Subject: Milling robot for egg-shaped sewers

Hello,

We fit out vehicles for firms that reline old sewers. After relining, every house connection has to be milled open from inside; before it, roots and deposits have to go. We need a remote-controlled milling robot for 300/450 egg-shaped pipe (standard profile, 300 mm wide, 450 mm high), about 60 a year.

It is let down a vertical shaft through a 600 mm manhole. Our winch allows 80 kg for the whole machine. In the pipe it should drive at 12 m/min or more and drag its tether, which pulls back with up to 250 N. It has to mill the wall anywhere from the widest level on one side, over the crown, to the other side. It presses the tool on with 300 N and carries tools or adapters of up to 3 kg. The tool must also point straight ahead, for blockages. Our diamond tools run at 10,000 rpm and take 2 kW continuously, 3 kW in short cuts.

The operator sits in the vehicle and must see both the tool and the pipe ahead. The vehicle gives 200 V DC at 25 A, air at 6 bar and water at 4 bar, all through one tether that comes straight down the shaft. If the machine sticks, we pull it out by that tether with up to 2,000 N. Pipes flood, so we need IP68; expect grit and sewage everywhere.

We aim at a works cost of 40,000 euros. A precision machine shop will build it. It has no foundry, and special tooling for the whole machine must stay under 5,000 euros. Two fitters do assembly and repairs, so the sealed parts shouldn't have to be opened for routine work.

Regards,
Purchasing, vehicle fit-out

---

**Where the body sits in an egg**

The upper part of a 300/450 egg is a circle of 150 mm radius, centred 300 mm above the invert. If the body's axis lies near that centre, the wall is almost equally far away from one side over the crown to the other, and one roll motion sweeps it all. A body low in the invert would be simpler to drive, but the crown would then be more than twice as far away as the sides, and the arm far longer.

So a 128 mm body is carried high. The axis is 300 mm above the wheels' lowest point. The tyres touch the curved invert near their outer edges, which adds about 7 mm.

The invert has a radius of only 75 mm, so the wheels run close together, 72 mm over their outer faces. They can't keep the machine upright. Four side rollers do that, at 274 mm overall width, with about 3.5 mm of play a side in the bare pipe.

**What the 300 N feed does to the machine**

The spindle can be 681 mm ahead of the body's middle. Pushed sideways there, 300 N loads a front roller with 300 x (681 + 187) / 374 = 700 N. A stay near each roller takes this from the rail into the undercarriage; as it sits nearer the rail's middle, it can see 700 x 187 / 123 = 1,060 N.

Pressed upward, the tool pushes the nose down. The spindle is 452 mm ahead of the front wheels, so the moment is 136 N m, while the estimated masses hold the tail down with only about 90 N m. A brace is needed. An air cushion pushes a lever with 950 N, 48.5 mm from its hinge; the roller at 185 mm presses the crown with about 250 N. That adds nearly 80 N m. Ballast at the hull's rear end would have to weigh 80 / (9.81 x 0.44) = 19 kg to do the same, and the 80 kg limit leaves only about 10.

**Lifting, tilting and rolling the tool**

Motor, shank and cutter are 164 mm high together, more than the 150 mm from axis to wall. A telescopic post beneath them would have only about 135 mm of the pipe's width for its stages and drive. An arm of 255 mm reaches forward instead and lifts the cutter's top from 111 to 314 mm off the axis.

The two tilt cylinders lie parallel to the arm's links. The head therefore stays level while the arm rises, and the tilt motors' weight stays off the head. A tilt gearbox in the head would add weight at the worst place.

Feed, head and a 3 kg tool ask about (300 + 88) x 0.255 = 99 N m of the lift, and the arm's own weight about 6 more; it is rated at 110. A Tr10x2 screw drives a lever of 28 mm, so 110 N m needs 3,900 N. The 7 N m gearmotor gives about 4,800 N even with a friction of 0.2 in thread and guides. The lift and tilt screws lock themselves, which saves three brakes.

Rolling the tool sideways with 300 N at the wall takes 45 N m, plus about 5 for weight. A 15.5 N m gearmotor gives 60 through 12 and 48 teeth. The drum runs in one large ring bearing in front and a matched pair behind; the pair sees an estimated 6.8 kN at peak torque against a static rating of 11 kN.

**Getting power to the cutter**

An air motor would need far more air than the tether can bring. A frameless brushless motor gives 2.2 N m at 10,000 rpm, or 2.3 kW, and 3.5 kW at peak. In a sealed head about 100 mm square it needs water cooling; the same water then leaves as a spray on the tool. A matched bearing pair in the lid locates the spindle, and the lower bearing floats on a wave spring.

**Driving from high up to low down**

Two 90 W motors lie on the centre line. Their 43:1 gearheads and stock 2:1 bevel gears give 11 N m an axle. Spur gears carry this down 128 mm through drop cases and then along 120 mm swing arms. On 104 mm wheels that is 2 x 11 / 0.052 = 420 N. Chains would be cheaper, but they stretch and need adjusting inside sealed cases. Both pairs of wheels are driven, since 250 N of drag already asks for a grip of 0.36 on 70 kg.

**Lines through a joint that turns**

A slip ring for three motor phases, signals and water won't fit the 22 mm bore in the roll drum's neck. The lines pass through a smooth liner and twist instead, and the roll is limited to 400 degrees. Absolute encoders keep the count without power. A braided hose goes on along the arm; cylinders, hose and work camera unplug at the roll face.

The tether ends in two crossed hinges. One folds 90 degrees upward for the shaft, the other swings 47 degrees each way. The lead crosses both axes, so it keeps its length.

**Keeping water out**

The hull is filled with nitrogen at 0.8 bar, and a sensor reports a loss. Each axle end leaves it through two seals back to back, one against gas and one against water. The drop cases only centre on these bosses, so the undercarriage comes off with the hull still shut.

**Sixty a year without moulds**

At 60 a year and 5,000 euros of tooling, casting patterns and injection moulds are out. Hull, drop cases and head are milled, round pieces turned, rails cut by laser and bent. Shapes therefore stay open to a cutter from a few sides. The bevel gears' guards are printed in PA12. The tyres are the exception that needs a mould, as rubber must be bonded to the hub for grip.

The hull's housing and front plate and the blocks of the cable joint are 316 stainless, which stands sewage and scraping. The hull's cover, the arm's bridge, the motor's housing and the drop cases are anodised 6061 to save mass. Side rollers are acetal on bronze sleeves: cheap to replace when grit wears them. Motors, bearings, inverter and valves are bought.

**Order of work for two fitters**

The tail is built first, while a spanner still reaches the tether's gland. Axles and travel drives follow, then front plate and roll module, arm, and head. The tray with boards and valves goes in last before the cover. Drop cases, swing arms, wheels and rails are fitted outside. In service, the cutter motor comes off with four screws and one push-in water tube, and its electrical plug mates by itself when it is refitted.

**Check against the brief**

The model that follows lacks the third camera, the smaller rollers, the roll's stop and the cradle asked for below. All hold up its release, and so does the open question of the push straight ahead.

- Egg 300/450: met at nominal size in bare pipe and with liners up to about 4 mm, which also lift the machine a little, to where the egg is wider. Thicker liners use up the rollers' play, so each machine needs a second set of rollers, 42 mm across instead of 50, which isn't in the model yet. The 3.5 + 4 mm of play a side, and about 2 mm won by the lift, take liners up to about 8 mm. Still thicker ones: missed. Offset joints and tolerances of old pipes eat into this play too, so the buyer must tell us true widths and liner thickness; they may call for rails set closer in.
- Manhole 600 mm: the section passes; with the arm down, 274 x 411 mm has a diagonal of 494 mm. But the machine is about 1.3 m long and must hang upright, and from the lifting eyes near the middle, only about 30 mm behind the centre of mass, it would hang nearer level. A second pair is therefore screwed to the rear block, 330 mm behind that centre, and reaches below the block to about the centre's height, 36 mm under the axis. From there the machine hangs nose down. If that height were 20 mm out, it would lean by 3.5 degrees and need 80 mm more, which makes a diagonal of about 560 mm. With 40 mm left on an estimated centre, this isn't shown yet; a hanging trial must confirm the eyes' place. Whether 1.3 m can turn from shaft to pipe has to be worked out for the buyer's shafts. Either eye can carry 80 kg alone, as 785 N stress it to about 90 MPa and 316 breaks at about 500; to be tested.
- 80 kg: estimated at 70 kg, to be weighed.
- 12 m/min: met on paper, 15 m/min.
- 250 N of drag: the motors give 420 N; grip on slime is to be tested.
- Wall from side to side over the crown: met; it lies 143 to 150 mm from the axis, within the 111 to 314 mm reach. Rolled over, the tool just reaches deposits in the invert too, 307 mm down; to be tried in a pipe.
- 300 N and 3 kg: met by the roll, with 60 N m against 50. For the lift it isn't shown, as the only 5 N m to spare hang on estimated weights; arm and head must be weighed first. With the head tilted, the cylinders hold this load by their screws but can't always move against it: straight ahead, 300 N across the cutter make 45 N m, while 2 x 600 N on 22 to 27 mm give only 26 to 32. The lift must press there; to be tested. Straight ahead the wheels must push: 420 N less 250 N of drag leaves 170 N, so 300 N is missed there. Stronger motors alone are no cure, as 550 N asks for a grip of 0.59 even with the brace's 250 N on the wheels. Even the 170 N asks for at least 0.45, to be tested on slime. Will it do for the buyer's blockages?
- Tool straight ahead: met only between about 15 and 22 degrees of lift. With the arm down the stroke ends near 82 degrees; at full lift the controller stops at 112 - 48 = 64.
- 2 and 3 kW at 10,000 rpm: 2.3 and 3.5 kW; heating to be tested.
- View: met with the head level, by a camera at the arm's root and one on the head. With the head tilted forward the second one looks down, and the tool hides part of the view ahead: missed there. A third camera on the motor's lid, looking along the tool and with lamps and a rinsing jet of its own, must take over then; room and leads for them have to be worked out.
- Supply: met on paper, an estimated 3.9 of 5 kW; 3 kW of cutting and the converter's 0.5 leave 1.5 for losses.
- Tether straight down the shaft: met, the hinge folds 90 degrees.
- 2,000 N pull: six M4 screws hold the socket at 333 N each, and the rear block's two upper M5 screws see 2,000 x 58 / 56 / 2 = 1,040 N each, as the free fold hinge brings the pull into line with its axis, 58 mm above the lower screws; to be proved by a pull test.
- IP68: to be tested with grit, at a depth and time that the buyer must name.
- Routine work without opening sealed parts: met for tools, wheels, side rollers and the arm's hose, which all come off from outside, the rollers together with their rail.
- 40,000 euros and the tooling limit: not costed; quotes are needed before release. Stock bevel gears, milled and turned pieces and a single kind of mould serve them; the moulded ends of the bought leads may need tools of their own.

On a flat floor the machine tips sideways at about 7 degrees, so it isn't driven there. Its 70 kg could still fall on a fitter: missed, until a wide-footed cradle holds it upright in transport and at repairs, with grips that leave wheels and rails free. Where these grips hold, and how wide the feet must be, has to be worked out.

Weak spots still open: the roll has no hard stop and relies on its encoder; a stop that allows its 400 degrees must be added. Its 12-tooth pinion has a limited life at full torque, to be worked out, with wider teeth if it is too short. The arm's hose connector must be made to order, and may grow, so its maker's drawing has to come first.

design.py (build123d, millimetres) builds the pieces and their assembly, and ends with product, the parts list, where each made piece names the folder of its shop programs. Its other words: bodies: what moves as one, the first standing still; joins: how the copies of a body hold; joints: a tree, each at 0 in the pose drawn; stops: copies that meet at the end of a range; loops: pins that close a linkage; couples: gears, screws, belts and cables; rolls: how it runs on the floor; cables: drawn only; order: each copy with the way it comes from, and how far; show: about six seconds of the product at work; along: threaded on before the wire is fixed; bends: pressed aside as the other moves; yearly: how many are made in a year; spec: the ratings, loads, sizes and flows of such a product; drives: what moves each axis; tools: tool points with their payload. Part 1 of 5:

FILE: design.py
"""Electric sewer milling robot on an undercarriage for 300/450 egg-shaped pipe.

x runs to the rear. The tractor is drawn about its own axis, the roll module about the same axis before it is
rolled, the arm about its lift axis, the head about its lower pivot, and each bogie about its body axle.
"""
import math
from collections import defaultdict
from contextlib import contextmanager
from dataclasses import dataclass, replace
from functools import cache

from build123d import *


# ---------------------------------------------------------------- fits and edges
CH = -0.5                      # lead-in chamfer; in an outline a negative corner is a chamfer, a positive one a radius
TIGHT, SLIP, RUN, SNUG = 0.02, 0.03, 0.05, 0.01      # SNUG: the interference of a bearing's ring
HEX_PLAY, FERRULE_PLAY = 0.1, 0.15                   # across the flats of a gearhead's output; round the hose's ferrule
CORD, GROOVE_W, GROOVE_H, SEAL_LAND = 1.5, 2, 1.2, 2.2      # O-ring cord, squeezed by 20 %
PITCH = {2: 0.4, 3: 0.5, 4: 0.7, 5: 0.8, 6: 1, 8: 1.25}
CLEARANCE = {2: 2.4, 3: 3.4, 4: 4.5, 5: 5.5, 6: 6.6, 8: 9}
CAP_HEAD = {2: 3.8, 3: 5.5, 4: 7, 5: 8.5, 6: 10, 8: 13}
COUNTERBORE = {3: 6, 4: 7.6, 5: 9.5, 6: 11, 8: 14}
BUTTON_HEAD = {4: (7.6, 2.2), 5: (9.5, 2.75), 6: (10.5, 3.3)}
SEALING_RINGS = {3: (3.2, 5.5, 0.5), 5: (5.2, 9, 1)}
HEX_KEY = {2: 1.5, 3: 2.5, 4: 3, 5: 4, 6: 5, 8: 6}
X, Y, Z = Vector(1, 0, 0), Vector(0, 1, 0), Vector(0, 0, 1)
BOTH = (-1, 1)

# ---------------------------------------------------------------- pose
ROLL_ANGLE, ARM_ANGLE, HEAD_LEAN = 31, 15.5, 2

# ---------------------------------------------------------------- tractor
BODY_D, BODY_X, NARROW, WAIST, WIDE = 128, 211, 35, 47, 59
SPLIT, BELLY = 20, -58
ROOM, BAY, FLOOR, BAY_FLOOR, LEDGE, CEILING = 23, 48, -46, -30, 10, 46
FRONT_WALL, REAR_WALL, REAR_LEDGE, ROOM_CORNER = -197, 203, 194, 10
AXLE_X, AXLE_Z, SHAFT_D = 167, -17, 15
JOURNAL = SHAFT_D + SNUG
AXLE_SEAT = 26                 # inner face of the 6902 bearings
AXLE_BOSS, AXLE_SEAL, SEAL_BACK = (38, 41.5), (20, 30, 4), 37.3            # the bosses hold the hull's seals and centre an undercarriage
LEAD_Z, TETHER_D, GLAND_ROOM, GLAND_RING = -5, 11, 25, 30                  # the tether's lead and its entry
BEVEL_M, BEVEL_PINION, BEVEL_WHEEL, BEVEL_FACE = 1.5, 16, 32, 8
BEVEL_SHOULDER, BEVEL_PIN_Y, PINION_PIN_X = 9.6, 18.5, 31
DRIVE_D, DRIVE_L, BRACKET_X, DRIVE_X = 42, 114, 38, 46
TRAY_T, BOARD_T, BOARD_L, BOARD_W = 1.5, 1.6, 84, 44
BOARD_HOLES = [(x, y) for x in (-22, 22) for y in (-18, 18)]
CONTROL_SOCKETS = {"valves": (-38.4, -17), "vehicle": (-38.4, -6.4), "front camera": (-38.4, 4.2), "work camera": (-38.4, 15.3),
                   "supply": (-8, -16.5), "brake": (-1, -9.9), "inverter": (-1, -0.3)}        # all open to the fore
MOTOR_SOCKET_Y, SOCKET_PEG_X, SUPPLY_PEG, LOW_CEILING = 14.3, 37.4, (38.7, 3.75), 42
STACK_X, SPACER_LOW, SPACER_HIGH, CLINCH_D = (46, 152), 8, 12, 4.2
MODULE_Y, VALVES_AT = 35.5, (22, -32)
CLIP_AT, CLIP_D = (57, 31, 21), 14                                         # the only hold of the roll's loom in the hull
BRACE_AT, BRACE_ROLLER_AT, BRACE_W, RECESS_Z = (-88, 55), (97, 61), 32, 50
BRACE_RECESS, RECESS_HALF, VENT_W = (-97, 146), BRACE_W / 2 + 0.3, 4.5
CUSHION_X, CUSHION_STROKE, CUSHION_RING = -42, 22, 45.5
FOLLOWER_AT, FOLLOWER_D, FOLLOWER_PIN, YOKE_W = (-39.5, 56.5), 7, 4, 10    # the lever's roller in the level slot of the rod's yoke
YOKE_Z, YOKE_SLOT = RECESS_Z + 0.2, (-3.8, 2.7)
AIR_INLET, WATER_INLET = (164, -4, 51), (186, -14, 50)
FILL_AT, COVER_PLAY, CORNER_SEAL = (182, -NARROW, 43), 1, 4
VENT_X, VENT_Y, VENT_Z, CROSS_PORT_Z = (-183, 135), -27, 52, 43.5           # the line that takes the brace's exhaust out of the hull
VAULT_D, VAULT_END = DRIVE_D + 2, -102                                     # over the roll motor
EYE_X, EYE_FACE = -70, 64
EARTH_T, STUB_D, STUB_L = 0.8, 3.3, 9                                      # ring terminals, and the stub of the open exhaust

# ---------------------------------------------------------------- cable joint
FOLD_AT, FOLD_R, FOLD_FACE, FOLD_TONGUE = (269, 17), 29.5, 299, 18
FOLD_SLOT, FOLD_PIN_END = 7.5, 34                                          # the lead crosses the fold's axis between two stub pins
SOLE_Z, JOINT_W, JOINT_SEAM, JOINT_TOP = -23, 36, 43, 50
HANG_AT, HANG_W = (230, 56, -36), 16                                       # the rear eyes, at about the height of the centre of mass
SWIVEL_X, SWIVEL_R, FORK_GAP, JOINT_PIN_D = 379, 27.5, 14.5, 16
SOCKET_D, SOCKET_X, FITTING_AT = 100, (407.5, 447.5, 461.5, 472, 494), (419, 39)
TAIL_SLOT_X, TAIL_SLOT_W, CONNECTOR_FLANGE = 428, 6.4, (438.5, 442.5)      # the slots take the connector's tails and its two keys

# ---------------------------------------------------------------- roll module
PLATE_X, RING_X, FACE_X, NOSE_X = -230, -302, -312, -322
ROLL_M, ROLL_GEAR, ROLL_PINION, ROLL_SHIFT, ROLL_HEX = 1.25, 48, 12, 0.4, 10
ROLL_MOTOR_Z = ROLL_M * (ROLL_GEAR + ROLL_PINION) / 2
ROLL_TEETH_X, ROLL_POCKET_X, ROLL_RECESS_X = (-232, -220.5), -220, -232.5
ROLL_FRONT_SEAT, ROLL_REAR_SEAT, NECK_X = -283, -247, -235
NECK_D, NECK_SEAT, NECK_SHOULDER = 45, 58, 49                              # a pair of 6809, C0 11 kN, for 6.8 kN at the roll's peak torque
DRUM_SEAT = 70 - TIGHT                                                     # g6: it slides into the 6814, whose load turns with the drum
RECESS_X, LIFT_MOTOR_D = -314, 40                                          # the lift motor's face
HOSE_AT, HOSE_D, HOSE_WAY = (-47, -14), 19, (-22, 2)
ARM_SPIGOT, ARM_THREAD, ARM_NOSE, ARM_BACK, ARM_NUT = 16.5, 16, 7, 19, 2.5  # the hose's socket in the roll face

# ---------------------------------------------------------------- arm
LIFT_AT, ARM_L, CRANK = (-365, -37), 255, (35, 51)
LIFT_RANGE = (-3, 48)
TILT_RANGE, HEAD_LIMIT = 90, 112       # the controller keeps lift + tilt under HEAD_LIMIT: the rods meet the pivot caps at 115, dead centre is at 137
LEVER_R, LEVER_HEX, LINK_HEX, LIFT_SCREW_D, LIFT_LEAD, LIFT_HEX = 28, 17, 14, 10, 2, 7
FORK_IN, FORK_OUT, SHOE_W, SHOE_END, NUT_UNDER, SLIDE_T = 9, 18, 13, 17.7, 7.5, 4
TRUNNION_D, FORK_ROOT, THRUST_BEARING = 10, 2.6, (12, 26, 4)               # for a stall on a well-greased screw, 8.9 kN; the bearing's C0 is 32 kN
HUB_CAP_T, HUB_CAP_TURN = 6, 20
LIFT_SCREW_Z = LIFT_AT[1] + LEVER_R
LEVER_LEAN = sum(LIFT_RANGE) / 2 - ARM_ANGLE
BLOCK_X, BLOCK_W, BLOCK_ROOM, THRUST_X = -407, 28, 19, -334
LIFT_ROOM_X, SLIDE_Z = (-390, THRUST_X - 6), LIFT_SCREW_Z - NUT_UNDER - 0.1 - SLIDE_T
LINK_IN, LINK_OUT, PIVOT_D = 38, 47, 10
BRIDGE_S, BRIDGE_Z, HOSE_PORT = (192, 219), (-13, 9), (-5, -5)
FERRULE_NECK, FAN_S, LEAD_WAY, FLAT_LEAD = (16, 6), 206, (-16, 14), (5, 18)       # the hose ends in the bridge, and a flat lead goes on to the head
GUARD_S, GUARD_Z, TROUGH_Z = 242, -21.5, -19                               # under that lead's bend
HOSE_LANES = {"earth": (3, 0, 0)} | {name: (d, *at) for (name, d), at in zip(                     # diameter and place in the hose
    {"camera": 3, "sensors": 4, "U": 3, "V": 3, "coolant": 4, "W": 3}.items(), ((4, 1.5), (0.7, 4.2), (-3.3, 2.7), (-4, -1.5), (-0.7, -4.2), (3.3, -2.7)))}
CYLINDER_Y, CYLINDER_D, ROD_D, STROKE = 48, 30, 16, 83
TILT_SCREW_D, TILT_LEAD, TILT_BEARING = 8, 1.5, (8, 22, 11)                # two rows in angular contact take the push and the pull
BASE_S, SLEEVE_S, TILT_MOTOR_S, THRUST_S, NUT_S, ROD_S, TUBE_END = 58, 70, 88, 112, 114, (124, 227), 222
TILT_SEAT_S, TILT_SCREW_END = THRUST_S - TILT_BEARING[2], 212
BASE_PORTS = (24, 52)
DOG_W, DOG_L, TUBE_S = 6, 3, BASE_S + 0.2                                  # the sleeve's dogs; the gap at the tube's mouth lets the base clamp the sleeve
ROD_SEAL_S, SCRAPER_S = TUBE_END - 7, TUBE_END + 1.5
CAMERA_AT, CAMERA_D, DRUM_W, CAMERA_BACK = (-394, 32), 54, 24, 49
DRUM_BORE, DRUM_LID_T, FLEX_Y, FLEX_R, FLEX_TURNS = 44, 4, 5.6, (3.6, 12), 4       # the lid, and the flat lead's spiral behind it

# ---------------------------------------------------------------- head
SPINDLE_X, MOTOR_HALF, MOTOR_Z, LID_TOP = -61, 51, (-3, 67), 74
NECK_W, NECK_Z, CARRIER_X = 30, (10, 67), (24, 54)
JACKET_D, LID_SEAT, STATOR_D, JACKET_Z, STATOR_Z, PAIR_Z, LEADS_Z = 86, 90, 76, (9, 45), (10, 46), 53, 52
RETAINER_GAP = 0.3                                                         # the lid's boss stops short of the bearings' face, so the retainer bears on them
JACKET_FOOT, JACKET_STEP, FLOAT_Z, WAVE_H = 84, 16.5, 1, 1.5               # the lower O-ring's seat; the floating bearing and its spring's room
JUNCTION_X, HEAD_SOCKET_Y, FRONT_LEADS_D, JACKET_RIB = 4, 4, 8, (27.5, 30)
SOCKET_SPIGOT, SOCKET_FLANGE, SOCKET_NOSE, PLUG_FOOT = 15, 2.5, (14, 9), 36       # the motor plugs onto the carrier
EAR_R, EAR_BACK, EAR_ROOT = 9.5, 34, 5                                     # the carrier's ears: half their depth, their back, and the radius of their root's corners
CARRIER_BACK = (15, 66, 18, 47)                                            # the boss on the carrier's back: half its width, x, and from z to z
COOLANT_PORTS = [(JUNCTION_X, 9, 25), (JUNCTION_X, -9, 34)]                # in under the rib; out over it, and up to the spray
FRONT_LANES = {"camera": (2.5, 1.7, 1), "earth": (2.5, 1, -1.8), "stator earth": (2.5, -1.8, 0)}
PILOT_D, PILOT_L, TOOL_THREAD_END, CUTTER_HUB, COLLAR_PILOT = 14.5, 4, 22, 4, 71
COLLAR_TOP, SHANK_D, CUTTER_Z, CUTTER_D, SEGMENTS, SEGMENT_H = 82, 26, 146, 70, 5, 4
FRONT_CAMERA_Z, FRONT_CAMERA_D, FRONT_CAMERA_L, MOUNT_T, SPRAY_AT = 31, 62, 37, 15, (-2, -9)
MOUNT_STEP = 10
JET_AT, JET_D, JET_L, MOUNT_RING = (18, 33), 3, 67, 57.5
MOUNT_X = SPINDLE_X - MOTOR_HALF

# ---------------------------------------------------------------- undercarriage
MODULE, BIG, SMALL, GEAR_W, BACKLASH = 2, 44, 20, 12, 0.12
DROP, SWING = MODULE * (BIG + SMALL), 3 * MODULE * SMALL
SWING_ANGLE, WHEEL_D, WHEEL_Y, LUGS, WHEEL_PHASE = 31, 104, (16, 36), 32, 99      # the track suits the invert; in the pipe the side rollers keep it upright
AXIS_Z = WHEEL_D / 2 + SWING * math.cos(math.radians(SWING_ANGLE)) + DROP - AXLE_Z
CASE_D, CASE_BACK, CASE_RIM, CASE_FACE, GEAR_Y = 108, 41, 58, 64, 43
SHAFT_END, CLIP_Y, CLIP_W = CASE_RIM + 1, GEAR_Y + GEAR_W, 1.35
CASE_BORE, CASE_LEDGE, CASE_SEAL_Y, SCREW_RING = 102, 53, 55.3, 7.5        # the cover's spigot, its cord, and the O-ring round each screw
SWING_W, SWING_HALF, SWING_ROOM, BOSS_D, HUB_Y = 56, 15, 8.5, 40, 32
KEY, KEY_L, IDLER_PIN, SLEEVE_D, AXLE_RING = 5, 10, 10, AXLE_SEAL[0], 67.5
SEAT_D, COLLAR_D, SEAT_END = 17, 19, 3                                     # the swing gears' seats
LUG_AT, FIN_PIN, STRUT_W, STRUT_T, FIN_T = (86, 44.5), (16, -106), 17, 4, 8
TIE_Z, TIE_T = -66, 6
RAIL_AT, RAIL_LEAN, RAIL_H, RAIL_W, SHEET_T = (126, -101), 10, 40, 30, 3
RAIL_KNEE, RAIL_END, RAIL_TURN, RAIL_TIP, KNEE_GAP = 205, 95, 25, 14, (3, 7.5)
ROLLER_X, ROLLER_D, ROLLER_IN, WINDOW = 187, 50, 15, (53, 18)
CLAMP_W, CLAMP_TOP, CLAMP_BEND, CLAMP_HEEL, CLAMP_TOE, CLAMP_SCREW_X = 98, -11, -30, 54, 5, 29
STAY_W, STAY_TOP, STAY_FOOT = 30, -89, -112                                # behind the rails


# ================================================================ sketches and features
def sin(degrees):
    return math.sin(math.radians(degrees))


def cos(degrees):
    return math.cos(math.radians(degrees))


def polar(r, degrees, about=(0, 0)):
    return about[0] + r * cos(degrees), about[1] + r * sin(degrees)


def circle_of(r, count, first=0, about=(0, 0)):
    return [polar(r, first + 360 * k / count, about) for k in range(count)]


def outline(points):
    """A closed sketch through (u, v) or (u, v, corner)."""
    corners = []
    for k, point in enumerate(points):
        here, size = Vector(point[:2]), point[2] if len(point) > 2 else 0
        back, on = ((Vector(points[(k + n) % len(points)][:2]) - here).normalized() for n in BOTH)
        half = back.get_angle(on) / 2
        leg = size * cos(half) / sin(half) if size > 0 else -size
        crown = here + (back + on).normalized() * (size / sin(half) - size) if size > 0 else None
        corners.append((here + back * leg, crown, here + on * leg))
    edges = []
    for (start, crown, end), following in zip(corners, corners[1:] + corners[:1]):
        if (end - start).length > 1e-6:
            edges.append(Edge.make_three_point_arc(start, crown, end) if crown is not None else Edge.make_line(start, end))
        if (following[0] - end).length > 1e-6:
            edges.append(Edge.make_line(end, following[0]))
    face = Face(Wire(edges))
    return face if face.normal_at().Z > 0 else -face


def paired(points):
    """An outline from its half at +v, mirrored."""
    return outline(points + [(u, -v, *corner) for u, v, *corner in reversed(points)])


def upright(points):
    """An outline from its half at +u, mirrored."""
    return outline(points + [(-u, v, *corner) for u, v, *corner in reversed(points)])


def rect(u0, u1, v0, v1, corner=0):
    return outline([(u0, v0, corner), (u1, v0, corner), (u1, v1, corner), (u0, v1, corner)])


def disc(d, at=(0, 0)):
    return Face(Wire.make_circle(d / 2, Plane((*at, 0))))


def hexagon(across_flats):
    return outline(circle_of(across_flats / 2 / cos(30), 6))


def belt(a, da, b, db=None):
    """Two circles and their tangents; a slot if they are alike."""
    db = db or da
    way = math.degrees(math.atan2(b[1] - a[1], b[0] - a[0]))
    spread = math.degrees(math.acos((da - db) / 2 / math.dist(a, b)))
    far = [polar(db / 2, way + turn, b) for turn in (-spread, 0, spread)]
    near = [polar(da / 2, way + turn, a) for turn in (spread, 180, -spread)]
    return Face(Wire([Edge.make_three_point_arc(*far), Edge.make_line(far[2], near[0]),
                      Edge.make_three_point_arc(*near), Edge.make_line(near[2], far[0])]))


def grown(sketch, by):
    return Face(sketch.outer_wire().offset_2d(by))


def chain(circles, waist):
    """Overlapping circles, each (diameter, centre), with their waists rounded."""
    face = sum((disc(*circle) for circle in circles[1:]), disc(*circles[0])).face()
    return face.fillet_2d(waist, [v for v in face.vertices() if sum(abs(math.dist((v.X, v.Y), at) - d / 2) < 0.01 for d, at in circles) == 2])


def across(axis, at):
    """The sketch plane across an axis: (y, z) for X, (x, z) for Y, (x, y) for Z."""
    return Plane(axis * at, x_dir=Y if axis == X else X, z_dir=-Y if axis == Y else axis)


def pad(sketch, axis, start, end, mode=Mode.ADD):
    faces = sketch if isinstance(sketch, list) else sketch.faces()
    extrude([across(axis, start) * face for face in faces], end - start, dir=axis, mode=mode)


def pocket(sketch, axis, start, end):
    pad(sketch, axis, start, end, Mode.SUBTRACT)


def trim(sketch, axis):
    pad(sketch, axis, -1000, 1000, Mode.INTERSECT)


def cord_groove(path, axis, face, inward):
    pocket(grown(path, GROOVE_W / 2) - grown(path, -GROOVE_W / 2), axis, face, face + inward * GROOVE_H)


def half_section(profile, way, through):
    radial = Y if abs(way.X) > 0.9 else X - way * way.X
    return Plane(through, x_dir=radial, z_dir=radial.cross(way)) * outline([(d / 2, *rest) for d, *rest in profile])


def turn(profile, way=Z, through=(0, 0, 0), mode=Mode.ADD):
    """Revolves a profile of (diameter, place along the axis, corner)."""
    revolve(half_section(profile, way, through), Axis(through, way), mode=mode)


def sleeve(outside, bore, start, end, corner=0):
    """The profile of a plain ring, or of a pin if there is no bore."""
    inner = corner if bore else 0
    return [(bore, start, inner), (outside, start, corner), (outside, end, corner), (bore, end, inner)]


def holes(points, way, profile):
    """Holes of one profile of (diameter, depth), sunk along a way."""
    closed = [(0, profile[0][1]), *profile] + ([(0, profile[-1][1])] if profile[-1][0] else [])
    add([Solid.revolve(half_section(closed, way, at), 360, Axis(at, way)) for at in points], mode=Mode.SUBTRACT)


def point(d, depth):
    """The end of a hole that a 140 degree drill leaves."""
    return [(d, depth), (0, depth + d / 2 * sin(20) / cos(20))]


def drill(points, way, d, depth, blind=False):
    holes(points, way, [(d, 0)] + (point(d, depth) if blind else [(d, depth)]))


def tap(points, way, d, depth, pitch=None):
    pitch = pitch or PITCH[d]
    core = round(d - pitch, 1)
    holes(points, way, [(d, 0), (d, depth), (core, depth), *point(core, depth + 2 * pitch)])


def ream(points, way, d, depth):
    holes(points, way, [(d, 0), (d, depth), (round(d) - 0.2, depth), *point(round(d) - 0.2, depth + 0.5)])


def seat(points, way, d, depth, through=False):
    """A bored seat with its lead-in."""
    holes(points, way, [(d - 2 * CH, 0), (d, -CH)] + ([(d, depth + CH), (d - 2 * CH, depth)] if through else [(d, depth)]))


def bevel(piece, axis, at, size, mouth=False):
    """Chamfers the rim of the face that lies across an axis, or the mouth of its one pocket."""
    face = next(f for f in piece.faces().filter_by(Axis((0, 0, 0), axis)) if abs(f.center().dot(axis) - at) < 1e-3)
    chamfer((face.inner_wires()[0] if mouth else face.outer_wire()).edges(), size)


@dataclass
class Screws:
    """Like screws: where their heads bear, the way of their shanks, and how thick the work is that they clamp."""
    kind: str
    d: int
    length: int
    grip: float
    way: Vector
    points: list
    sealed: bool = False       # on a sealing ring

    @property
    def name(self):
        return f"{self.kind} screw M{self.d}x{self.length}"

    @property
    def mouths(self):
        return [Vector(at) + self.way * self.grip for at in self.points]

    @property
    def tap_depth(self):
        return math.ceil(2 * (self.length - self.grip + 1.5 * PITCH[self.d])) / 2

    def clear(self, sunk=0):
        wide, head = CLEARANCE[self.d], 2.24 * self.d
        mouth = [(COUNTERBORE[self.d], -sunk), (COUNTERBORE[self.d], 0), (wide, 0)] if sunk else [(wide, 0)]
        holes(self.points, self.way, ([(head, 0), (wide, (head - wide) / 2)] if self.kind == "Countersunk" else mouth) + [(wide, self.grip)])

    def tap(self):
        tap(self.mouths, self.way, self.d, self.tap_depth)

    def tap_through(self, depth):
        drill(self.mouths, self.way, self.d, depth)

    def threads(self, depth, frame=Location()):
        """The tapped holes of a bought unit that is drawn in that frame."""
        ends = [[tuple((frame.inverse() * Pos(at + self.way * deep)).position) for deep in (0, depth)] for at in self.mouths]
        return [{"male": False, "d": self.d, "pitch": PITCH[self.d], "from": a, "to": b} for a, b in ends]


@dataclass
class Dowels:
    """Dowels across a parting face: pressed in behind it, a slip fit ahead of it."""
    d: int
    length: int
    way: Vector
    points: list
    hardened: bool = False

    def press(self):
        ream(self.points, -self.way, self.d - TIGHT, self.length / 2)

    def slip(self):
        ream(self.points, self.way, self.d + SLIP, self.length / 2 + 0.5)


def flank(module, teeth, thinner, shift=0):
    """Root, base, middle and tip of an involute flank, as (radius, degrees from the tooth's middle)."""
    pitch, middle = module * teeth / 2, module * (teeth / 2 + shift)
    base, root, thick = pitch * cos(20), middle - 1.25 * module, module * (math.pi / 2 + 2 * shift * sin(20) / cos(20)) - thinner
    involute = lambda r: math.tan(math.acos(base / r)) - math.acos(base / r)
    half = lambda r: math.degrees(thick / (2 * pitch) + involute(pitch) - involute(r))
    start = max(base, root)
    return [(root, half(start)), (start, half(start)), (middle, half(middle)), (middle + module, half(middle + module))]


@cache
def spur_teeth(module, teeth, shift=0):
    side, step, edges = flank(module, teeth, BACKLASH, shift), 360 / teeth, []
    for k in range(teeth):
        rising, falling = ([polar(r, k * step + way * angle) for r, angle in side] for way in BOTH)
        edges += [Edge.make_three_point_arc(*rising[1:]), Edge.make_three_point_arc(rising[3], polar(side[3][0], k * step), falling[3]),
                  Edge.make_three_point_arc(*falling[1:]), Edge.make_line(falling[0], polar(side[0][0], (k + 1) * step - side[0][1]))]
        if side[1][0] > side[0][0]:
            edges += [Edge.make_line(*rising[:2]), Edge.make_line(*falling[:2])]
    return Face(Wire(edges))


KEYWAYS = {SHAFT_D: (KEY, 2.3), SEAT_D: (KEY, 2.3)}         # DIN 6885: width, and depth in the hub


def keyway(start, end, shaft=SHAFT_D):
    wide, deep = KEYWAYS[shaft]
    pocket(rect(0, shaft / 2 + deep, -wide / 2, wide / 2), Z, start, end)


def keyseats(places, shaft=SHAFT_D):
    """DIN 6885 seats, 3 deep."""
    pocket([belt((0, z - (KEY_L - KEY) / 2), KEY, (0, z + (KEY_L - KEY) / 2)) for z in places], X, shaft / 2 - 3, shaft)


def thread_relief(d, pitch, shoulder, way):
    """From a shoulder to the start of a male thread that runs that way along the axis."""
    root, end = round(d - 1.5 * pitch, 1), shoulder + way * 2 * pitch
    return [(root, shoulder), (root, end), (d, end)]


def ring_groove(d, at, way=1, inside=False):
    """A groove for a 1.5 mm O-ring, met while the profile runs that way along the axis."""
    root = d + 2 * GROOVE_H * (1 if inside else -1)
    near, far = at - way * GROOVE_W / 2, at + way * GROOVE_W / 2
    return [(d, near), (root, near), (root, far), (d, far)]


# ================================================================ screws and dowels, joint by joint
# Every thread but the earth screws' is fitted with anaerobic compound, which locks it and seals those that pass a wall; it is not drawn
COVER_SCREWS = Screws("Cap", 5, 30, 22, -Z, [(x * 85, y * 41, SPLIT + 22) for x in BOTH for y in BOTH])
COVER_END_SCREWS = Screws("Cap", 4, 30, 23, -Z, [(204, y * 30, SPLIT + 23) for y in BOTH])
SLANT, DRAW_BORE = Vector(-cos(45), 0, -sin(45)), 10                                                                    # draws the cover down, and forward onto the plate's cord
COVER_DRAW_SCREWS = Screws("Countersunk", 4, 25, 15, SLANT, [Vector(-BODY_X, y * 29.3, 39) - SLANT * 15 for y in BOTH])
DRAW_SPOT, SPOT_DEPTH, SPOT_OUT = 5, 3, (0.3, 1.3)                                                                      # their spot faces in the plate, set out from its cord
COVER_PLUG = Screws("Cap", 3, 5, 0, Y, [(-196, -NARROW, 38)])
TUBE_SCREWS = Screws("Cap", 3, 5, 0, -Z, [(x * 73, VENT_Y - 4.7, VENT_Z + 1) for x in BOTH])                            # their heads keep the vent line in its groove
BELLY_SCREWS = Screws("Cap", 4, 6, 0, Z, [(x * 54, y * 53, -35) for x in BOTH for y in BOTH])                           # blank the holes of other undercarriages
PLATE_SCREWS = Screws("Countersunk", 5, 20, 9, X, [(ROLL_POCKET_X, y * 19, z * 8) for y in BOTH for z in BOTH])
PLATE_LOW_SCREWS = Screws("Cap", 5, 20, 12, X, [(-BODY_X - 12, y * 11, -43) for y in BOTH])
PLATE_DOWELS = Dowels(5, 12, X, [(-BODY_X, y * 24, -32) for y in BOTH])
REAR_SCREWS = Screws("Cap", 5, 20, BODY_X - REAR_WALL, X, [(REAR_WALL, y * 9, 15) for y in BOTH], sealed=True)
REAR_LOW_SCREWS = Screws("Cap", 5, 25, 16, -X, [(BODY_X + 16, y * 7.5, -41) for y in BOTH])
REAR_DOWELS = Dowels(5, 12, -X, [(BODY_X, y * 28, -12) for y in BOTH])
SOLE_SCREWS = Screws("Cap", 5, 20, 11, Z, [(x, y * 24, SOLE_Z - 11) for x in (222, 256) for y in BOTH])
HANG_SCREWS = Screws("Cap", 8, 25, 12, -Y, [(0, NARROW + 12, z) for z in (30, -8)])
REAR_BLOCK_PLUG = Screws("Cap", 4, 6, 0, Y, [(270, -36, -15)])
JOINT_SCREWS = Screws("Cap", 5, 20, 11, Z, [(x, y * 31.5, -FORK_GAP - 11) for x in (311, 332) for y in BOTH])
JOINT_LID_SCREW = Screws("Countersunk", 5, 16, JOINT_TOP - JOINT_SEAM, -Z, [(320, 0, JOINT_TOP)])
SWIVEL_SCREW = Screws("Countersunk", 5, 25, 15.5, -Z, [(SWIVEL_X, 0, JOINT_TOP)])
SOCKET_SCREWS = Screws("Cap", 4, 35, SOCKET_X[3] + 0.8 - SOCKET_X[1], -X, [(SOCKET_X[3] + 0.8, *at) for at in circle_of(27, 6, 15)])
EARTH_SCREW = Screws("Cap", 4, 8, 2 * EARTH_T, -Z, [(187, 3, FLOOR + 2 * EARTH_T)])
CAP_LOCK = Screws("Cap", 4, 5, 0, Y, [(480, -21, 0)])
TRAY_SCREWS = Screws("Cap", 3, 6, TRAY_T, -Z, [(x, y, LEDGE + TRAY_T) for x, y in ((66, -CLIP_AT[1]), (197, -17.3), (197, 17.3))])
CLIP_SCREW = Screws("Cap", 3, 8, TRAY_T + 1, -Z, [(66, CLIP_AT[1], LEDGE + TRAY_T + 1)])                                # it holds the tray too
MODULE_SCREWS = Screws("Cap", 3, 8, 3, -Z, [(x * 40, y * MODULE_Y, BAY_FLOOR + 3) for y in BOTH for x in BOTH])
VALVE_SCREWS = Screws("Cap", 3, 6, 3, -Z, [(VALVES_AT[0] + x * 20, VALVES_AT[1], LEDGE + TRAY_T + 3) for x in BOTH])
CUSHION_SCREWS = Screws("Countersunk", 4, 10, RECESS_Z - CEILING, -Z, [(CUSHION_X + x * 16, y * 10, RECESS_Z) for x in BOTH for y in BOTH])
BRACKET_SCREWS = Screws("Cap", 4, 10, 5, -Z, [(31.5, y * 18, FLOOR - AXLE_Z + 5) for y in BOTH])
GUARD_SCREWS = Screws("Cap", 3, 8, 3, -Z, [(x, -19.3, FLOOR - AXLE_Z + 3) for x in (13.5, 22)])
DRIVE_SCREWS = Screws("Countersunk", 4, 12, DRIVE_X - BRACKET_X, X, [(BRACKET_X, *at) for at in circle_of(16, 4, 45)])
EYE_SCREW = Screws("Button", 6, 25, EYE_FACE - WAIST, -Y, [(-79, EYE_FACE, -7)])
EYE_DOWEL = Dowels(4, 12, Y, [(-80, WAIST, -22)])
CLAMP_SCREWS = Screws("Button", 5, 8, SHEET_T, -Y, [(x * CLAMP_SCREW_X, WIDE + SHEET_T, -19) for x in BOTH])

ROLL_MOTOR_SCREWS = Screws("Countersunk", 3, 16, 9, X, [(ROLL_POCKET_X, *at) for at in circle_of(15.5, 6, 0, (0, ROLL_MOTOR_Z))])
ROLL_SCREWS = Screws("Cap", 5, 35, 26, X, [(PLATE_X - 26, side * y, z) for y, z in ((24, 49), (20, -51)) for side in BOTH])
ROLL_DOWELS = Dowels(4, 12, X, [(PLATE_X, y * 27, -38) for y in BOTH])
ROLL_GEAR_SCREWS = Screws("Cap", 4, 16, 10, -X, [(NECK_X + 10, *at) for at in circle_of(16, 6)])
ROLL_GEAR_DOWELS = Dowels(4, 10, X, [(NECK_X, *at) for at in circle_of(16, 3, 30)], hardened=True)
FACE_SCREWS = Screws("Cap", 6, 16, 7, X, [(FACE_X - 7, y * 35.5, z * 42) for y in BOTH for z in BOTH])
FACE_DOWELS = Dowels(5, 10, -X, [(FACE_X, 12, -52), (FACE_X, -16, 52)])
LIFT_MOTOR_SCREWS = Screws("Countersunk", 3, 12, RECESS_X - NOSE_X, X, [(NOSE_X, *at) for at in circle_of(16.5, 4, 45, (0, LIFT_SCREW_Z))])
BLOCK_SCREWS = Screws("Cap", 5, 20, RECESS_X - NOSE_X, -X, [(RECESS_X, y * 25.5, -6) for y in BOTH], sealed=True)
BLOCK_LOW_SCREWS = Screws("Cap", 5, 12, 4, -X, [(NOSE_X + 4, y * 20, -48) for y in BOTH])
LIFT_LID_SCREWS = Screws("Cap", 3, 10, 4, -Z, [(x, y * 24.5, 4) for x in (-400, -372, -343) for y in BOTH])
HUB_SCREW = Screws("Countersunk", 6, 16, HUB_CAP_T + 0.5, -Z, [(0, 0, LINK_OUT + HUB_CAP_T)])
HUB_CAP_SCREWS = Screws("Cap", 3, 8, 3, -Z, [(*at, LINK_OUT + 3) for at in circle_of(10.8, 4)])
BRIDGE_SCREWS = Screws("Cap", 4, 12, 4, -Y, [(-205, LINK_IN + 4, z) for z in (3, -8)])
BRIDGE_PLUG = Screws("Cap", 3, 5, 0, X, [(-BRIDGE_S[1], -34.5, 4)])
LEAD_GUARD_SCREWS = Screws("Cap", 4, 12, 4, Z, [(-s, y, BRIDGE_Z[0] - 4) for s in (198, 213) for y in (LEAD_WAY[0] - 6, LEAD_WAY[1] + 6)])
HOLDER_SCREWS = Screws("Countersunk", 4, 10, 5, X, [(NOSE_X - 5, y * 11, CAMERA_AT[1] + 4) for y in BOTH])
CAMERA_SCREWS = Screws("Cap", 5, 12, 5.9, -Z, [(59, y * 13, 18) for y in BOTH])
CAMERA_LOCK = Screws("Button", 4, 10, 5.9, -Z, [(59, 0, 18)])
CAMERA_PIN_SCREWS = Screws("Set", 4, 16, 0, -Z, [(0, y * 16, 19) for y in BOTH])
WIPER_SCREWS = Screws("Countersunk", 3, 12, 6, -Z, [(36, y * 6, 31) for y in BOTH])
DRUM_SCREWS = Screws("Countersunk", 3, 6, 3, Y, [(0, -DRUM_W / 2, z * 7.5) for z in BOTH])
TILT_MOTOR_SCREWS = Screws("Cap", 2, 6, 4, -Z, [(*at, TILT_MOTOR_S + 4) for at in circle_of(8, 3)])

CARRIER_SCREWS = Screws("Cap", 6, 30, 20, -X, [(CARRIER_X[0] + 20, y * 22, z) for y in BOTH for z in (23, 38)])
CARRIER_DOWELS = Dowels(5, 12, -X, [(CARRIER_X[0], y * 22, 62) for y in BOTH])
CARRIER_PLUG = Screws("Cap", 3, 5, 0, Y, [(28, -NECK_W, 10)])
HEAD_SOCKET_SCREWS = Screws("Cap", 3, 8, SOCKET_FLANGE, -X, [(JUNCTION_X + SOCKET_FLANGE, HEAD_SOCKET_Y + y * 4.5, PLUG_FOOT + 3.3) for y in BOTH])
HEAD_PLUG_SCREWS = Screws("Cap", 3, 30, 24, -X, [(CARRIER_X[0] + 24, y * 7, PLUG_FOOT + 4) for y in BOTH])
LID_SCREWS = Screws("Cap", 4, 12, 3, -Z, [(SPINDLE_X + x * a, y * b, MOTOR_Z[1] + 3) for a, b in ((46, 19), (19, 46)) for x in BOTH for y in BOTH])
RETAINER_SCREWS = Screws("Cap", 3, 20, 15.5, -Z, [(*at, PAIR_Z + 15.5) for at in circle_of(32, 4, 45, (SPINDLE_X, 0))], sealed=True)
MOUNT_SCREWS = Screws("Cap", 4, 12, 4, X, [(MOUNT_X - 4, y * 33, FRONT_CAMERA_Z + z * 24) for y in BOTH for z in BOTH])
FRONT_CAMERA_SCREWS = Screws("Countersunk", 3, 20, MOUNT_T, -X, [(MOUNT_X, *at) for at in circle_of(23.5, 3, -90, (0, FRONT_CAMERA_Z))])
HEAD_EARTH_SCREW = Screws("Cap", 4, 8, 2 * EARTH_T, X, [(MOUNT_X - 2 * EARTH_T, -19, 28)])                              # dry, on a spot masked from the anodising
COOLANT_PLUG = Screws("Set", 5, 4, 0, -X, COOLANT_PORTS[1:])
SPRAY_FOOT, SPRAY_TURN = 15, -12
SPRAY_SCREW = Screws("Cap", 3, 8, 3, -Z, [(*polar(SPRAY_FOOT, SPRAY_TURN - 26, SPRAY_AT), NECK_Z[1] + 3)])

CASE_SCREWS = Screws("Countersunk", 5, 12, CASE_BACK - NARROW, -Y, [(x * 22, CASE_BACK, z * 18) for x in BOTH for z in BOTH])
CASE_BLOCK_SCREWS = Screws("Countersunk", 5, 16, CASE_BACK - NARROW, -Y, [(x * 16, CASE_BACK, -DROP / 2) for x in BOTH])
CASE_COVER_SCREWS = Screws("Countersunk", 4, 20, CASE_FACE - CASE_LEDGE, -Y, [(x * 44, CASE_FACE, z * 20 - DROP / 2) for x in BOTH for z in BOTH])
STAY_X, _, STAY_Z = CASE_COVER_SCREWS.points[2]                                                                         # a rail stay shares this hole
STAY_SCREW = Screws("Cap", 4, 55, 46, -Y, [(0, CASE_LEDGE + 46, AXLE_Z + STAY_Z)])
SWING_SCREWS = Screws("Cap", 4, 16, 10, -Z, [(s, t * 22, 10) for s in (20, 60, 100) for t in BOTH])
TIE_SCREWS = Screws("Countersunk", 5, 16, TIE_T, -Z, [(30, y * 20, TIE_Z + TIE_T - AXLE_Z) for y in BOTH])
DISC_SCREWS = Screws("Countersunk", 4, 10, WHEEL_Y[1] - HUB_Y, -Z, [(*at, WHEEL_Y[1]) for at in circle_of(16, 3, 63)])
DISC_BUTTONS = Screws("Button", 5, 10, WHEEL_Y[1] - HUB_Y, -Z, [(*polar(15.5, angle), WHEEL_Y[1]) for angle in (-13, 134)])
WHEEL_SCREW = Screws("Button", 6, 12, 3, -Z, [(0, 0, HUB_Y + 3)])
RAIL_SCREWS = Screws("Cap", 5, 12, SHEET_T, Z, [(x * CLAMP_SCREW_X, -ROLLER_IN - 3, RAIL_H / 2 - SHEET_T) for x in BOTH])
STAY_RAIL_SCREWS = Screws("Button", 5, 12, SHEET_T, Z, [(x * 9, -ROLLER_IN - 3, -RAIL_H / 2) for x in BOTH])

# ================================================================ frames
BODY = Pos(0, 0, AXIS_Z)
SIDES = [Rot(0, 0, 180), Location()]
BOGIES = [Pos(-AXLE_X, 0, AXLE_Z), Pos(AXLE_X, 0, AXLE_Z) * Rot(0, 0, 180)]
ROLL = BODY * Rot(ROLL_ANGLE, 0, 0)
ARM = ROLL * Pos(LIFT_AT[0], 0, LIFT_AT[1]) * Rot(0, ARM_ANGLE, 0)
HEAD = ARM * Pos(-ARM_L, 0, 0) * Rot(0, HEAD_LEAN - ARM_ANGLE, 0)
CAMERA = ROLL * Pos(CAMERA_AT[0], 0, CAMERA_AT[1])
LUG_PIVOT = (LIFT_AT[0] + CRANK[0], LIFT_AT[1] + CRANK[1])
CRANK_PIN = (ROLL.inverse() * HEAD * Pos(CRANK[0], 0, CRANK[1])).position
CYLINDER_WAY = CRANK_PIN - Vector(LUG_PIVOT[0], 0, LUG_PIVOT[1])
CYLINDER_L = CYLINDER_WAY.length
RAIL = Pos(0, *RAIL_AT) * Rot(-RAIL_LEAN, 0, 0)
STAYS = [Pos(x * (AXLE_X - STAY_X), 0, 0) for x in BOTH]
HANG_FRAMES = [Pos(HANG_AT[0], 0, 0) * side for side in SIDES]
SWING_FRAME = Plane((0, 0, -DROP), x_dir=(-sin(SWING_ANGLE), 0, -cos(SWING_ANGLE)), z_dir=-Y).location
STRUT_FOOT = (SWING_FRAME * Pos(*LUG_AT)).position
STRUT_TOP = Vector(AXLE_X - FIN_PIN[0], 0, FIN_PIN[1] - AXLE_Z)
STRUT_L = (STRUT_TOP - STRUT_FOOT).length


def along(way, at=(0, 0, 0), x_dir=None):
    """The place of a round piece whose z points that way."""
    return Plane(at, x_dir=x_dir or (Y if abs(way.X) > 0.9 else X - way * way.X), z_dir=way).location


def seen(frame, screws):
    """The same screws or dowels, from the frame that holds theirs."""
    moved = {"way": (frame * Pos(screws.way)).position - frame.position, "points": [(frame * Pos(at)).position for at in screws.points]}
    return replace(screws, **moved)


def far_to_near(screws):
    return replace(screws, way=-screws.way, points=[(x, -y, z) for x, y, z in screws.points])


# ================================================================ tractor
def body_plan(wide):
    half = [(BODY_X, NARROW), (109, NARROW, 12), (94, WAIST, 10), (69, WAIST, 10), (57, wide, 3)]
    return paired(half + [(-x, *rest) for x, *rest in reversed(half)])


def room_plan(front, rear, bay):
    """The room for drives and boards."""
    half = [(104, ROOM, 8), (92, 33, 8), (73, 33, 6), (68, min(bay, 40), 10), (54, bay, 10)]
    return paired([(rear, ROOM, ROOM_CORNER), *half, *[(-x, *rest) for x, *rest in reversed(half)], (front, ROOM, ROOM_CORNER)])


def body_section():
    return (disc(BODY_D) & rect(-NARROW, NARROW, BELLY, BODY_D)).face()


def cover_seal_path():
    return grown(room_plan(-BODY_X - 20, REAR_WALL, BAY), SEAL_LAND)


def housing_section():
    return upright([(WIDE - 2, SPLIT), (WIDE + 1, SPLIT - 6), (WIDE + 1, -31), (NARROW, -53.5), (26, BELLY)])

def make_housing():
    with BuildPart() as housing:
        pad(body_plan(WIDE), Z, BELLY, SPLIT)
        trim(housing_section(), X)
        pocket(disc(2650, (0, BELLY + 5 - 1325)), Y, -WIDE, WIDE)                      # arch over the tie plate
        pocket(room_plan(FRONT_WALL, REAR_WALL, BAY), Z, LEDGE, SPLIT)
        for side in BOTH:                                                              # bays of the power stages
            pocket(rect(-54, 54, 0, side * (BAY - 0.5), 8), Z, BAY_FLOOR, LEDGE)
        pocket(rect(FRONT_WALL, REAR_LEDGE, -ROOM, ROOM, ROOM_CORNER), Z, FLOOR, LEDGE)
        pocket(rect(-BODY_X, FRONT_WALL, -13, 13), Z, -13, SPLIT)                      # way to the roll drum and its motor
        cord_groove(cover_seal_path(), Z, SPLIT, -1)
        for bogie in BOGIES:
            seen(bogie, BRACKET_SCREWS).tap()
            seen(bogie, GUARD_SCREWS).tap()
            for side in SIDES:
                seen(bogie * side, CASE_SCREWS).tap()
        for side in BOTH:
            (boss, end), floor = AXLE_BOSS, SEAL_BACK - AXLE_SEAL[2]
            for x in BOTH:
                turn([(0, NARROW), (boss - RUN, NARROW), (boss - RUN, end, CH), (0, end)], Y * side, (x * AXLE_X, 0, AXLE_Z))
            axles = lambda y: [(x * AXLE_X, side * y, AXLE_Z) for x in BOTH]
            seat(axles(end), -Y * side, AXLE_SEAL[1], end - floor)
            seat(axles(floor), -Y * side, 28 - SNUG, floor - AXLE_SEAT)
            drill(axles(AXLE_SEAT), -Y * side, 24, AXLE_SEAT - ROOM)
        for screws in (COVER_SCREWS, COVER_END_SCREWS, MODULE_SCREWS, TRAY_SCREWS, CLIP_SCREW, EARTH_SCREW, PLATE_SCREWS, PLATE_LOW_SCREWS, REAR_LOW_SCREWS,
                       EYE_SCREW, far_to_near(EYE_SCREW), CLAMP_SCREWS, far_to_near(CLAMP_SCREWS)):
            screws.tap()
        drill(BELLY_SCREWS.points, -Z, COUNTERBORE[4], 12)
        BELLY_SCREWS.tap()
        REAR_SCREWS.clear()
        drill([(BODY_X, 0, LEAD_Z)], -X, GLAND_ROOM, BODY_X - REAR_LEDGE + 1)          # room of the gland
        PLATE_DOWELS.slip()
        REAR_DOWELS.slip()
        EYE_DOWEL.press()
        far_to_near(EYE_DOWEL).press()
    return housing.part


def make_top_cover():
    with BuildPart() as cover:
        pad(body_plan(WIDE - 2), Z, SPLIT, BODY_D / 2)
        trim(disc(BODY_D), X)
        pocket(outline([(166, 65), (BODY_X, 50), (BODY_X, 65)]), Y, -WIDE, WIDE)
        pocket(rect(BODY_X - COVER_PLAY, BODY_X, -WIDE, WIDE), Z, SPLIT, BODY_D)       # it is lowered clear of the plate's cord
        pocket(room_plan(-BODY_X - 20, REAR_WALL, 42), Z, SPLIT, 39)
        pocket(rect(-BODY_X - 20, REAR_WALL, -ROOM, ROOM, ROOM_CORNER), Z, 39, LOW_CEILING)
        pocket([rect(-BODY_X - 20, 76, -ROOM, ROOM, 8),                                # thick under the brace's roller and at the inlets
                outline([(118, -ROOM, 8), (152, -ROOM, 8), (152, 2, 6), (REAR_WALL, 2, 8), (REAR_WALL, ROOM, ROOM_CORNER), (118, ROOM, 8)])], Z, LOW_CEILING, CEILING)
        pocket(rect(CUSHION_X - 28, CUSHION_X + 28, -28, 28, 16), Z, 39, CEILING)
        turn([(0, -BODY_X), (VAULT_D, -BODY_X), (VAULT_D, VAULT_END, 8), (0, VAULT_END)], X, (0, 0, ROLL_MOTOR_Z), Mode.SUBTRACT)
        pocket(rect(*BRACE_RECESS, -RECESS_HALF, RECESS_HALF, 5), Z, RECESS_Z, BODY_D)
        pocket(rect(BRACE_ROLLER_AT[0] - 18, BRACE_ROLLER_AT[0] + 18, -9, 9, 5), Z, LOW_CEILING + 2, RECESS_Z)
        pocket([rect(BRACE_AT[0] - 4.5, BRACE_AT[0] + 4.5, side * 22, side * 50, 4) for side in BOTH], Z, RECESS_Z + 1, BODY_D)
        pocket(rect(FOLLOWER_AT[0] - 3.5, FOLLOWER_AT[0] + 3.5, 0, 50), Z, RECESS_Z + 3, BODY_D)       # way in for the follower's pin
        drill([(BRACE_AT[0], -25, BRACE_AT[1])], Y, 5 - TIGHT, 50)
        seat([(CUSHION_X, 0, CEILING)], Z, 16, RECESS_Z - CEILING)
        CUSHION_SCREWS.clear()
        for (x, y, z), wide in ((AIR_INLET, 12), (WATER_INLET, 10)):
            pocket(belt((x, y), wide, (BODY_X + 10, y)), Z, z, BODY_D)
            drill([(x, y, z)], -Z, 5, z - LOW_CEILING)
        pocket(belt((VENT_X[0], VENT_Y), VENT_W, (VENT_X[1], VENT_Y)), Z, VENT_Z + 2.4, BODY_D)
        for x, way, end in zip(VENT_X, (1, -1), (point(STUB_D, 9.5), [(STUB_D, 15)])):         # only the rear port opens into the hull
            pocket(belt((x, VENT_Y), 10, (x + 22 * way, VENT_Y)), Z, VENT_Z, BODY_D)
            holes([(x, VENT_Y, VENT_Z)], -Z, [(5, 0), (5, 5.5), (4.2, 5.5), *point(4.2, 11)])
            holes([(x, -NARROW, CROSS_PORT_Z)], Y, [(4, 0), (4, 5.5), (STUB_D, 5.5), *end])
        pocket([belt((x, y), 10.5, (x, 2 * y)) for x, y, _ in COVER_SCREWS.points], Z, COVER_SCREWS.points[0][2], BODY_D)
        COVER_SCREWS.clear()
        COVER_END_SCREWS.clear(sunk=20)
        holes(COVER_DRAW_SCREWS.points, SLANT, [(DRAW_BORE, -20), (DRAW_BORE, -0.52), (CLEARANCE[4], 2.23), (CLEARANCE[4], 20)])
        COVER_PLUG.tap()
        drill(TUBE_SCREWS.points, Z, COUNTERBORE[3], 8)
        TUBE_SCREWS.tap()
        for side in BOTH:
            pocket([disc(16, (x * 68, 31)) for x in BOTH], Y, side * (WAIST - 0.5), side * WIDE)
        holes([FILL_AT], Y, [(5, 0), (5, 9), (4.2, 9), *point(4.2, 15)])
    return cover.part


def roll_seal_path():
    return belt((0, 0), 66.2, (0, ROLL_MOTOR_Z), 44)


def roll_gear_room(pinion):
    return belt((0, 0), 62.4, (0, ROLL_MOTOR_Z), pinion)


def plate_seal_path():
    """The corner seals join the cover's cord to its sides; the low screws and the dowels lie outside it."""
    return upright([(ROOM + SEAL_LAND, -17, 4), (ROOM + SEAL_LAND, 53, 5), (10, 61.6, 20)])


def square_plate():
    """The front plate as it goes onto the angle plate."""
    with BuildPart() as plate:
        pad(body_section(), X, PLATE_X, -BODY_X)
        pocket(roll_gear_room(39), X, PLATE_X, ROLL_POCKET_X)
        cord_groove(roll_seal_path(), X, PLATE_X, 1)
        cord_groove(plate_seal_path(), X, -BODY_X, -1)
        seat([(-BODY_X, 0, ROLL_MOTOR_Z)], -X, 22, 2.5)
        seat([(ROLL_POCKET_X, 0, ROLL_MOTOR_Z)], X, 14, -BODY_X - ROLL_POCKET_X)
        seat([(-BODY_X, 0, 0)], -X, 24, -BODY_X - ROLL_POCKET_X, through=True)
        ROLL_MOTOR_SCREWS.clear()
        PLATE_SCREWS.clear()
        PLATE_LOW_SCREWS.clear(sunk=7)
        ROLL_SCREWS.tap()
        ROLL_DOWELS.slip()
        PLATE_DOWELS.press()
    return plate.part


PLATE_DRAW_SCREWS = replace(COVER_DRAW_SCREWS, grip=COVER_DRAW_SCREWS.grip + SPOT_DEPTH)


def make_front_plate():
    spot_face = belt((SPOT_OUT[0], 0), DRAW_SPOT, (SPOT_OUT[1], 0))
    with BuildPart() as plate:
        add(square_plate())
        for side, mouth in zip(BOTH, PLATE_DRAW_SCREWS.mouths):
            extrude(Plane(mouth, x_dir=Y * side, z_dir=-SLANT) * spot_face, 2 * DRAW_SPOT, mode=Mode.SUBTRACT)
        PLATE_DRAW_SCREWS.tap()
    return plate.part


def make_motor_bracket():
    floor, half = FLOOR - AXLE_Z, DRIVE_D / 2 + 1.5
    with BuildPart() as bracket:
        pad(upright([(half, floor), (half, half, half)]), X, BRACKET_X, DRIVE_X)
        pad(rect(27, BRACKET_X, -half, half), Z, floor, floor + BRACKET_SCREWS.grip)
        seat([(DRIVE_X, 0, 0)], -X, 20, DRIVE_X - BRACKET_X)
        DRIVE_SCREWS.clear()
        BRACKET_SCREWS.clear()
    return bracket.part


def make_gear_guard():
    """A hood over a bevel pair: it keeps the grease on the teeth and the loom off them."""
    floor, end, wall, shield, side = FLOOR - AXLE_Z, BRACKET_X - 0.3, 1.3, 5.5, ROOM - 0.3
    hood = lambda r, back: outline([(-r, floor), (-r, r, r - 0.5), (back, r, 8), (back, floor)])
    with BuildPart() as guard:
        pad(hood(26.7, end), Y, shield, side)
        pad(outline([(-11, floor), (-11, 16, 11), (end, 16), (end, floor)]), Y, -16, shield)
        pad(rect(9, 26, -side, -16), Z, floor, floor + GUARD_SCREWS.grip)
        pocket(hood(26.7 - wall, end - wall), Y, shield + wall, ROOM)
        pocket(outline([(wall - 11, floor), (wall - 11, 16 - wall, 9), (BRACKET_X, 16 - wall), (BRACKET_X, floor)]), Y, wall - 16, 16 - wall)
        pocket([belt((0, 0), COLLAR_D - 1, (0, 2 * floor)), rect(26.5, BRACKET_X, floor, floor + 10)], Y, -ROOM, ROOM)
        trim(rect(AXLE_X - REAR_LEDGE + 0.3, 60, -side, side, ROOM_CORNER), Z)
        GUARD_SCREWS.clear()
    return guard.part


def clip_groove(side):
    """For a DIN 6799 clip of size 12."""
    return [(d, side * z) for d, z in ((JOURNAL, CLIP_Y), (12, CLIP_Y), (12, CLIP_Y + CLIP_W), (JOURNAL, CLIP_Y + CLIP_W))][::side]


def clipped_shaft(middle):
    return [(0, -SHAFT_END), (JOURNAL, -SHAFT_END, CH), *clip_groove(-1), *middle, *clip_groove(1), (JOURNAL, SHAFT_END, CH), (0, SHAFT_END)]


def make_axle():
    with BuildPart() as axle:                                                          # the bevel wheel stops on its shoulder
        turn(clipped_shaft([(JOURNAL, -AXLE_SEAT), (SEAT_D, -AXLE_SEAT, -0.3), (SEAT_D, BEVEL_SHOULDER, -0.3), (JOURNAL, BEVEL_SHOULDER)]))
        keyseats([side * (GEAR_Y + GEAR_W / 2) for side in BOTH])
        drill([(SHAFT_D, 0, BEVEL_PIN_Y)], -X, 4 - TIGHT, 2 * SHAFT_D)
    return axle.part


def make_seal_sleeve():
    """Pressed on between bearing and keyseat; on the axles it is the hardened track of the hull's seals."""
    with BuildPart() as ring:
        turn([(JOURNAL - TIGHT, AXLE_SEAT + 7, -0.3), (SLEEVE_D, AXLE_SEAT + 7, CH), (SLEEVE_D, GEAR_Y - 1.5), (SLEEVE_D - 1, GEAR_Y), (JOURNAL - TIGHT, GEAR_Y, -0.3)])
    return ring.part


def tray_plan():
    return paired([(195.5, 14, 1), (200, 14, 1), (200, 18.5, 2), (195, ROOM - 1, 3), (72, ROOM - 1, 3), (72, 31, 3), (66, 38, 3), (54, 41, 3), (-4, 41, 3)])


def stack_holes():
    return [(x + u, v) for x in STACK_X for u, v in BOARD_HOLES]


def make_tray():
    with BuildPart() as tray:
        pad(tray_plan(), Z, 0, TRAY_T)
        pocket([disc(CLEARANCE[3], at[:2]) for at in TRAY_SCREWS.points + CLIP_SCREW.points], Z, 0, TRAY_T)
        pocket([disc(CLINCH_D, at[:2]) for at in stack_holes() + VALVE_SCREWS.points], Z, 0, TRAY_T)
        pocket([rect(76, 106, -17, 17, 4), rect(4, 50, 26, 37, 4)], Z, 0, TRAY_T)      # ways for the leads
    return tray.part


def make_board(pegs):
    with BuildPart() as board:
        pad(rect(-BOARD_L / 2, BOARD_L / 2, -BOARD_W / 2, BOARD_W / 2), Z, 0, BOARD_T)
        pocket([disc(3.2, at) for at in BOARD_HOLES] + [disc(*peg) for peg in pegs], Z, 0, BOARD_T)
    return board.part


def make_drive_board():
    return make_board([(d, (-x, side * y)) for d, x, y in ((3, SOCKET_PEG_X, MOTOR_SOCKET_Y), (1.7, *SUPPLY_PEG)) for side in BOTH])


def make_control_board():
    return make_board([])


def make_brace_lever():
    (hinge_x, hinge_z), (roller_x, roller_z) = BRACE_AT, BRACE_ROLLER_AT
    with BuildPart() as lever:
        pad(outline([(hinge_x - 4.6, hinge_z - 4.6, 4.6), (roller_x + 8, hinge_z - 4.6, 4), (roller_x + 8, roller_z + 6.5, 8),
                     (hinge_x + 12, 63.5, 20), (hinge_x - 4.6, 61, 4.6)]), Y, -BRACE_W / 2, BRACE_W / 2)
        pocket(rect(roller_x - 19, roller_x + 20, -8.2, 8.2, 4), Z, RECESS_Z, BODY_D)
        pocket(rect(CUSHION_X - 14, CUSHION_X + 17, -YOKE_W / 2 - 0.2, YOKE_W / 2 + 0.2, 3.2), Z, RECESS_Z, 63)      # room of the yoke
        drill([(FOLLOWER_AT[0], -BRACE_W / 2, FOLLOWER_AT[1])], Y, FOLLOWER_PIN - TIGHT, BRACE_W)
        drill([(hinge_x, -BRACE_W / 2, hinge_z)], Y, 5 + SLIP, BRACE_W)
        drill([(roller_x, -BRACE_W / 2, roller_z)], Y, 6 - TIGHT, BRACE_W)
    return lever.part


def make_brace_yoke():
    """Its slot stays level as the lever rises, so the roller presses along the cushion's rod."""
    (fore, aft), z, top = YOKE_SLOT, FOLLOWER_AT[1], FOLLOWER_AT[1] + 5
    with BuildPart() as yoke:
        pad(outline([(fore - 5, YOKE_Z), (aft + 5, YOKE_Z), (aft + 5, top, 5), (fore - 5, top, 5)]), Y, -YOKE_W / 2, YOKE_W / 2)
        turn([(0, YOKE_Z), *thread_relief(6, PITCH[6], YOKE_Z, -1), (6, YOKE_Z - 9, CH), (0, YOKE_Z - 9)])
        pocket(belt((fore, z), FOLLOWER_D + RUN, (aft, z)), Y, -YOKE_W / 2, YOKE_W / 2)
    return yoke.part


def make_brace_roller():
    with BuildPart() as roller:
        turn([(6.1, -8, CH), (33, -8, 3), (33, 8, 3), (6.1, 8, CH)])
    return roller.part


def make_lifting_eye_far():
    with BuildPart() as eye:
        pad(outline([(EYE_X - 16, -32, 3), (EYE_X + 16, -32, 3), (EYE_X + 16, 37, 15), (EYE_X - 16, 37, 15)]), Y, WAIST, EYE_FACE)
        pocket([rect(EYE_X - 3.5, EYE_X + 20, -40, 40), rect(EYE_X - 20, EYE_X - 3.5, 2, 40)], Y, WAIST, WIDE + 0.2)
        pocket(outline([(EYE_X - 20, 0), (EYE_X + 4, 12, 6), (EYE_X + 4, 29, 4.5), (EYE_X - 5, 29, 4.5), (EYE_X - 5, 15, 2), (EYE_X - 20, 8)]), Y, WAIST, EYE_FACE)
        EYE_SCREW.clear()
        EYE_DOWEL.slip()
    return eye.part


def make_lifting_eye_near():
    with BuildPart() as eye:
        add(make_lifting_eye_far())
        mirror(about=Plane.XZ, mode=Mode.REPLACE)
    return eye.part


# ================================================================ folding cable joint
def rear_section():
    return upright([(24, BELLY), (46, -40), (46, 38), (NARROW, FOLD_AT[1] + FOLD_R)])


def rear_body():
    """Rear block and sole in one."""
    pad(paired([(BODY_X, NARROW), (243, NARROW, 14), (259, 46, 24), (FOLD_FACE, 27, 10)]), Z, BELLY, JOINT_TOP)
    top, back = FOLD_AT[1] + FOLD_R, FOLD_AT[0] + FOLD_R
    trim(outline([(BODY_X, BELLY), (226, BELLY, 30), (FOLD_FACE, -36), (FOLD_FACE, SOLE_Z), (back, SOLE_Z), (back, top, FOLD_R), (BODY_X, top)]), Y)
    trim(rear_section(), X)
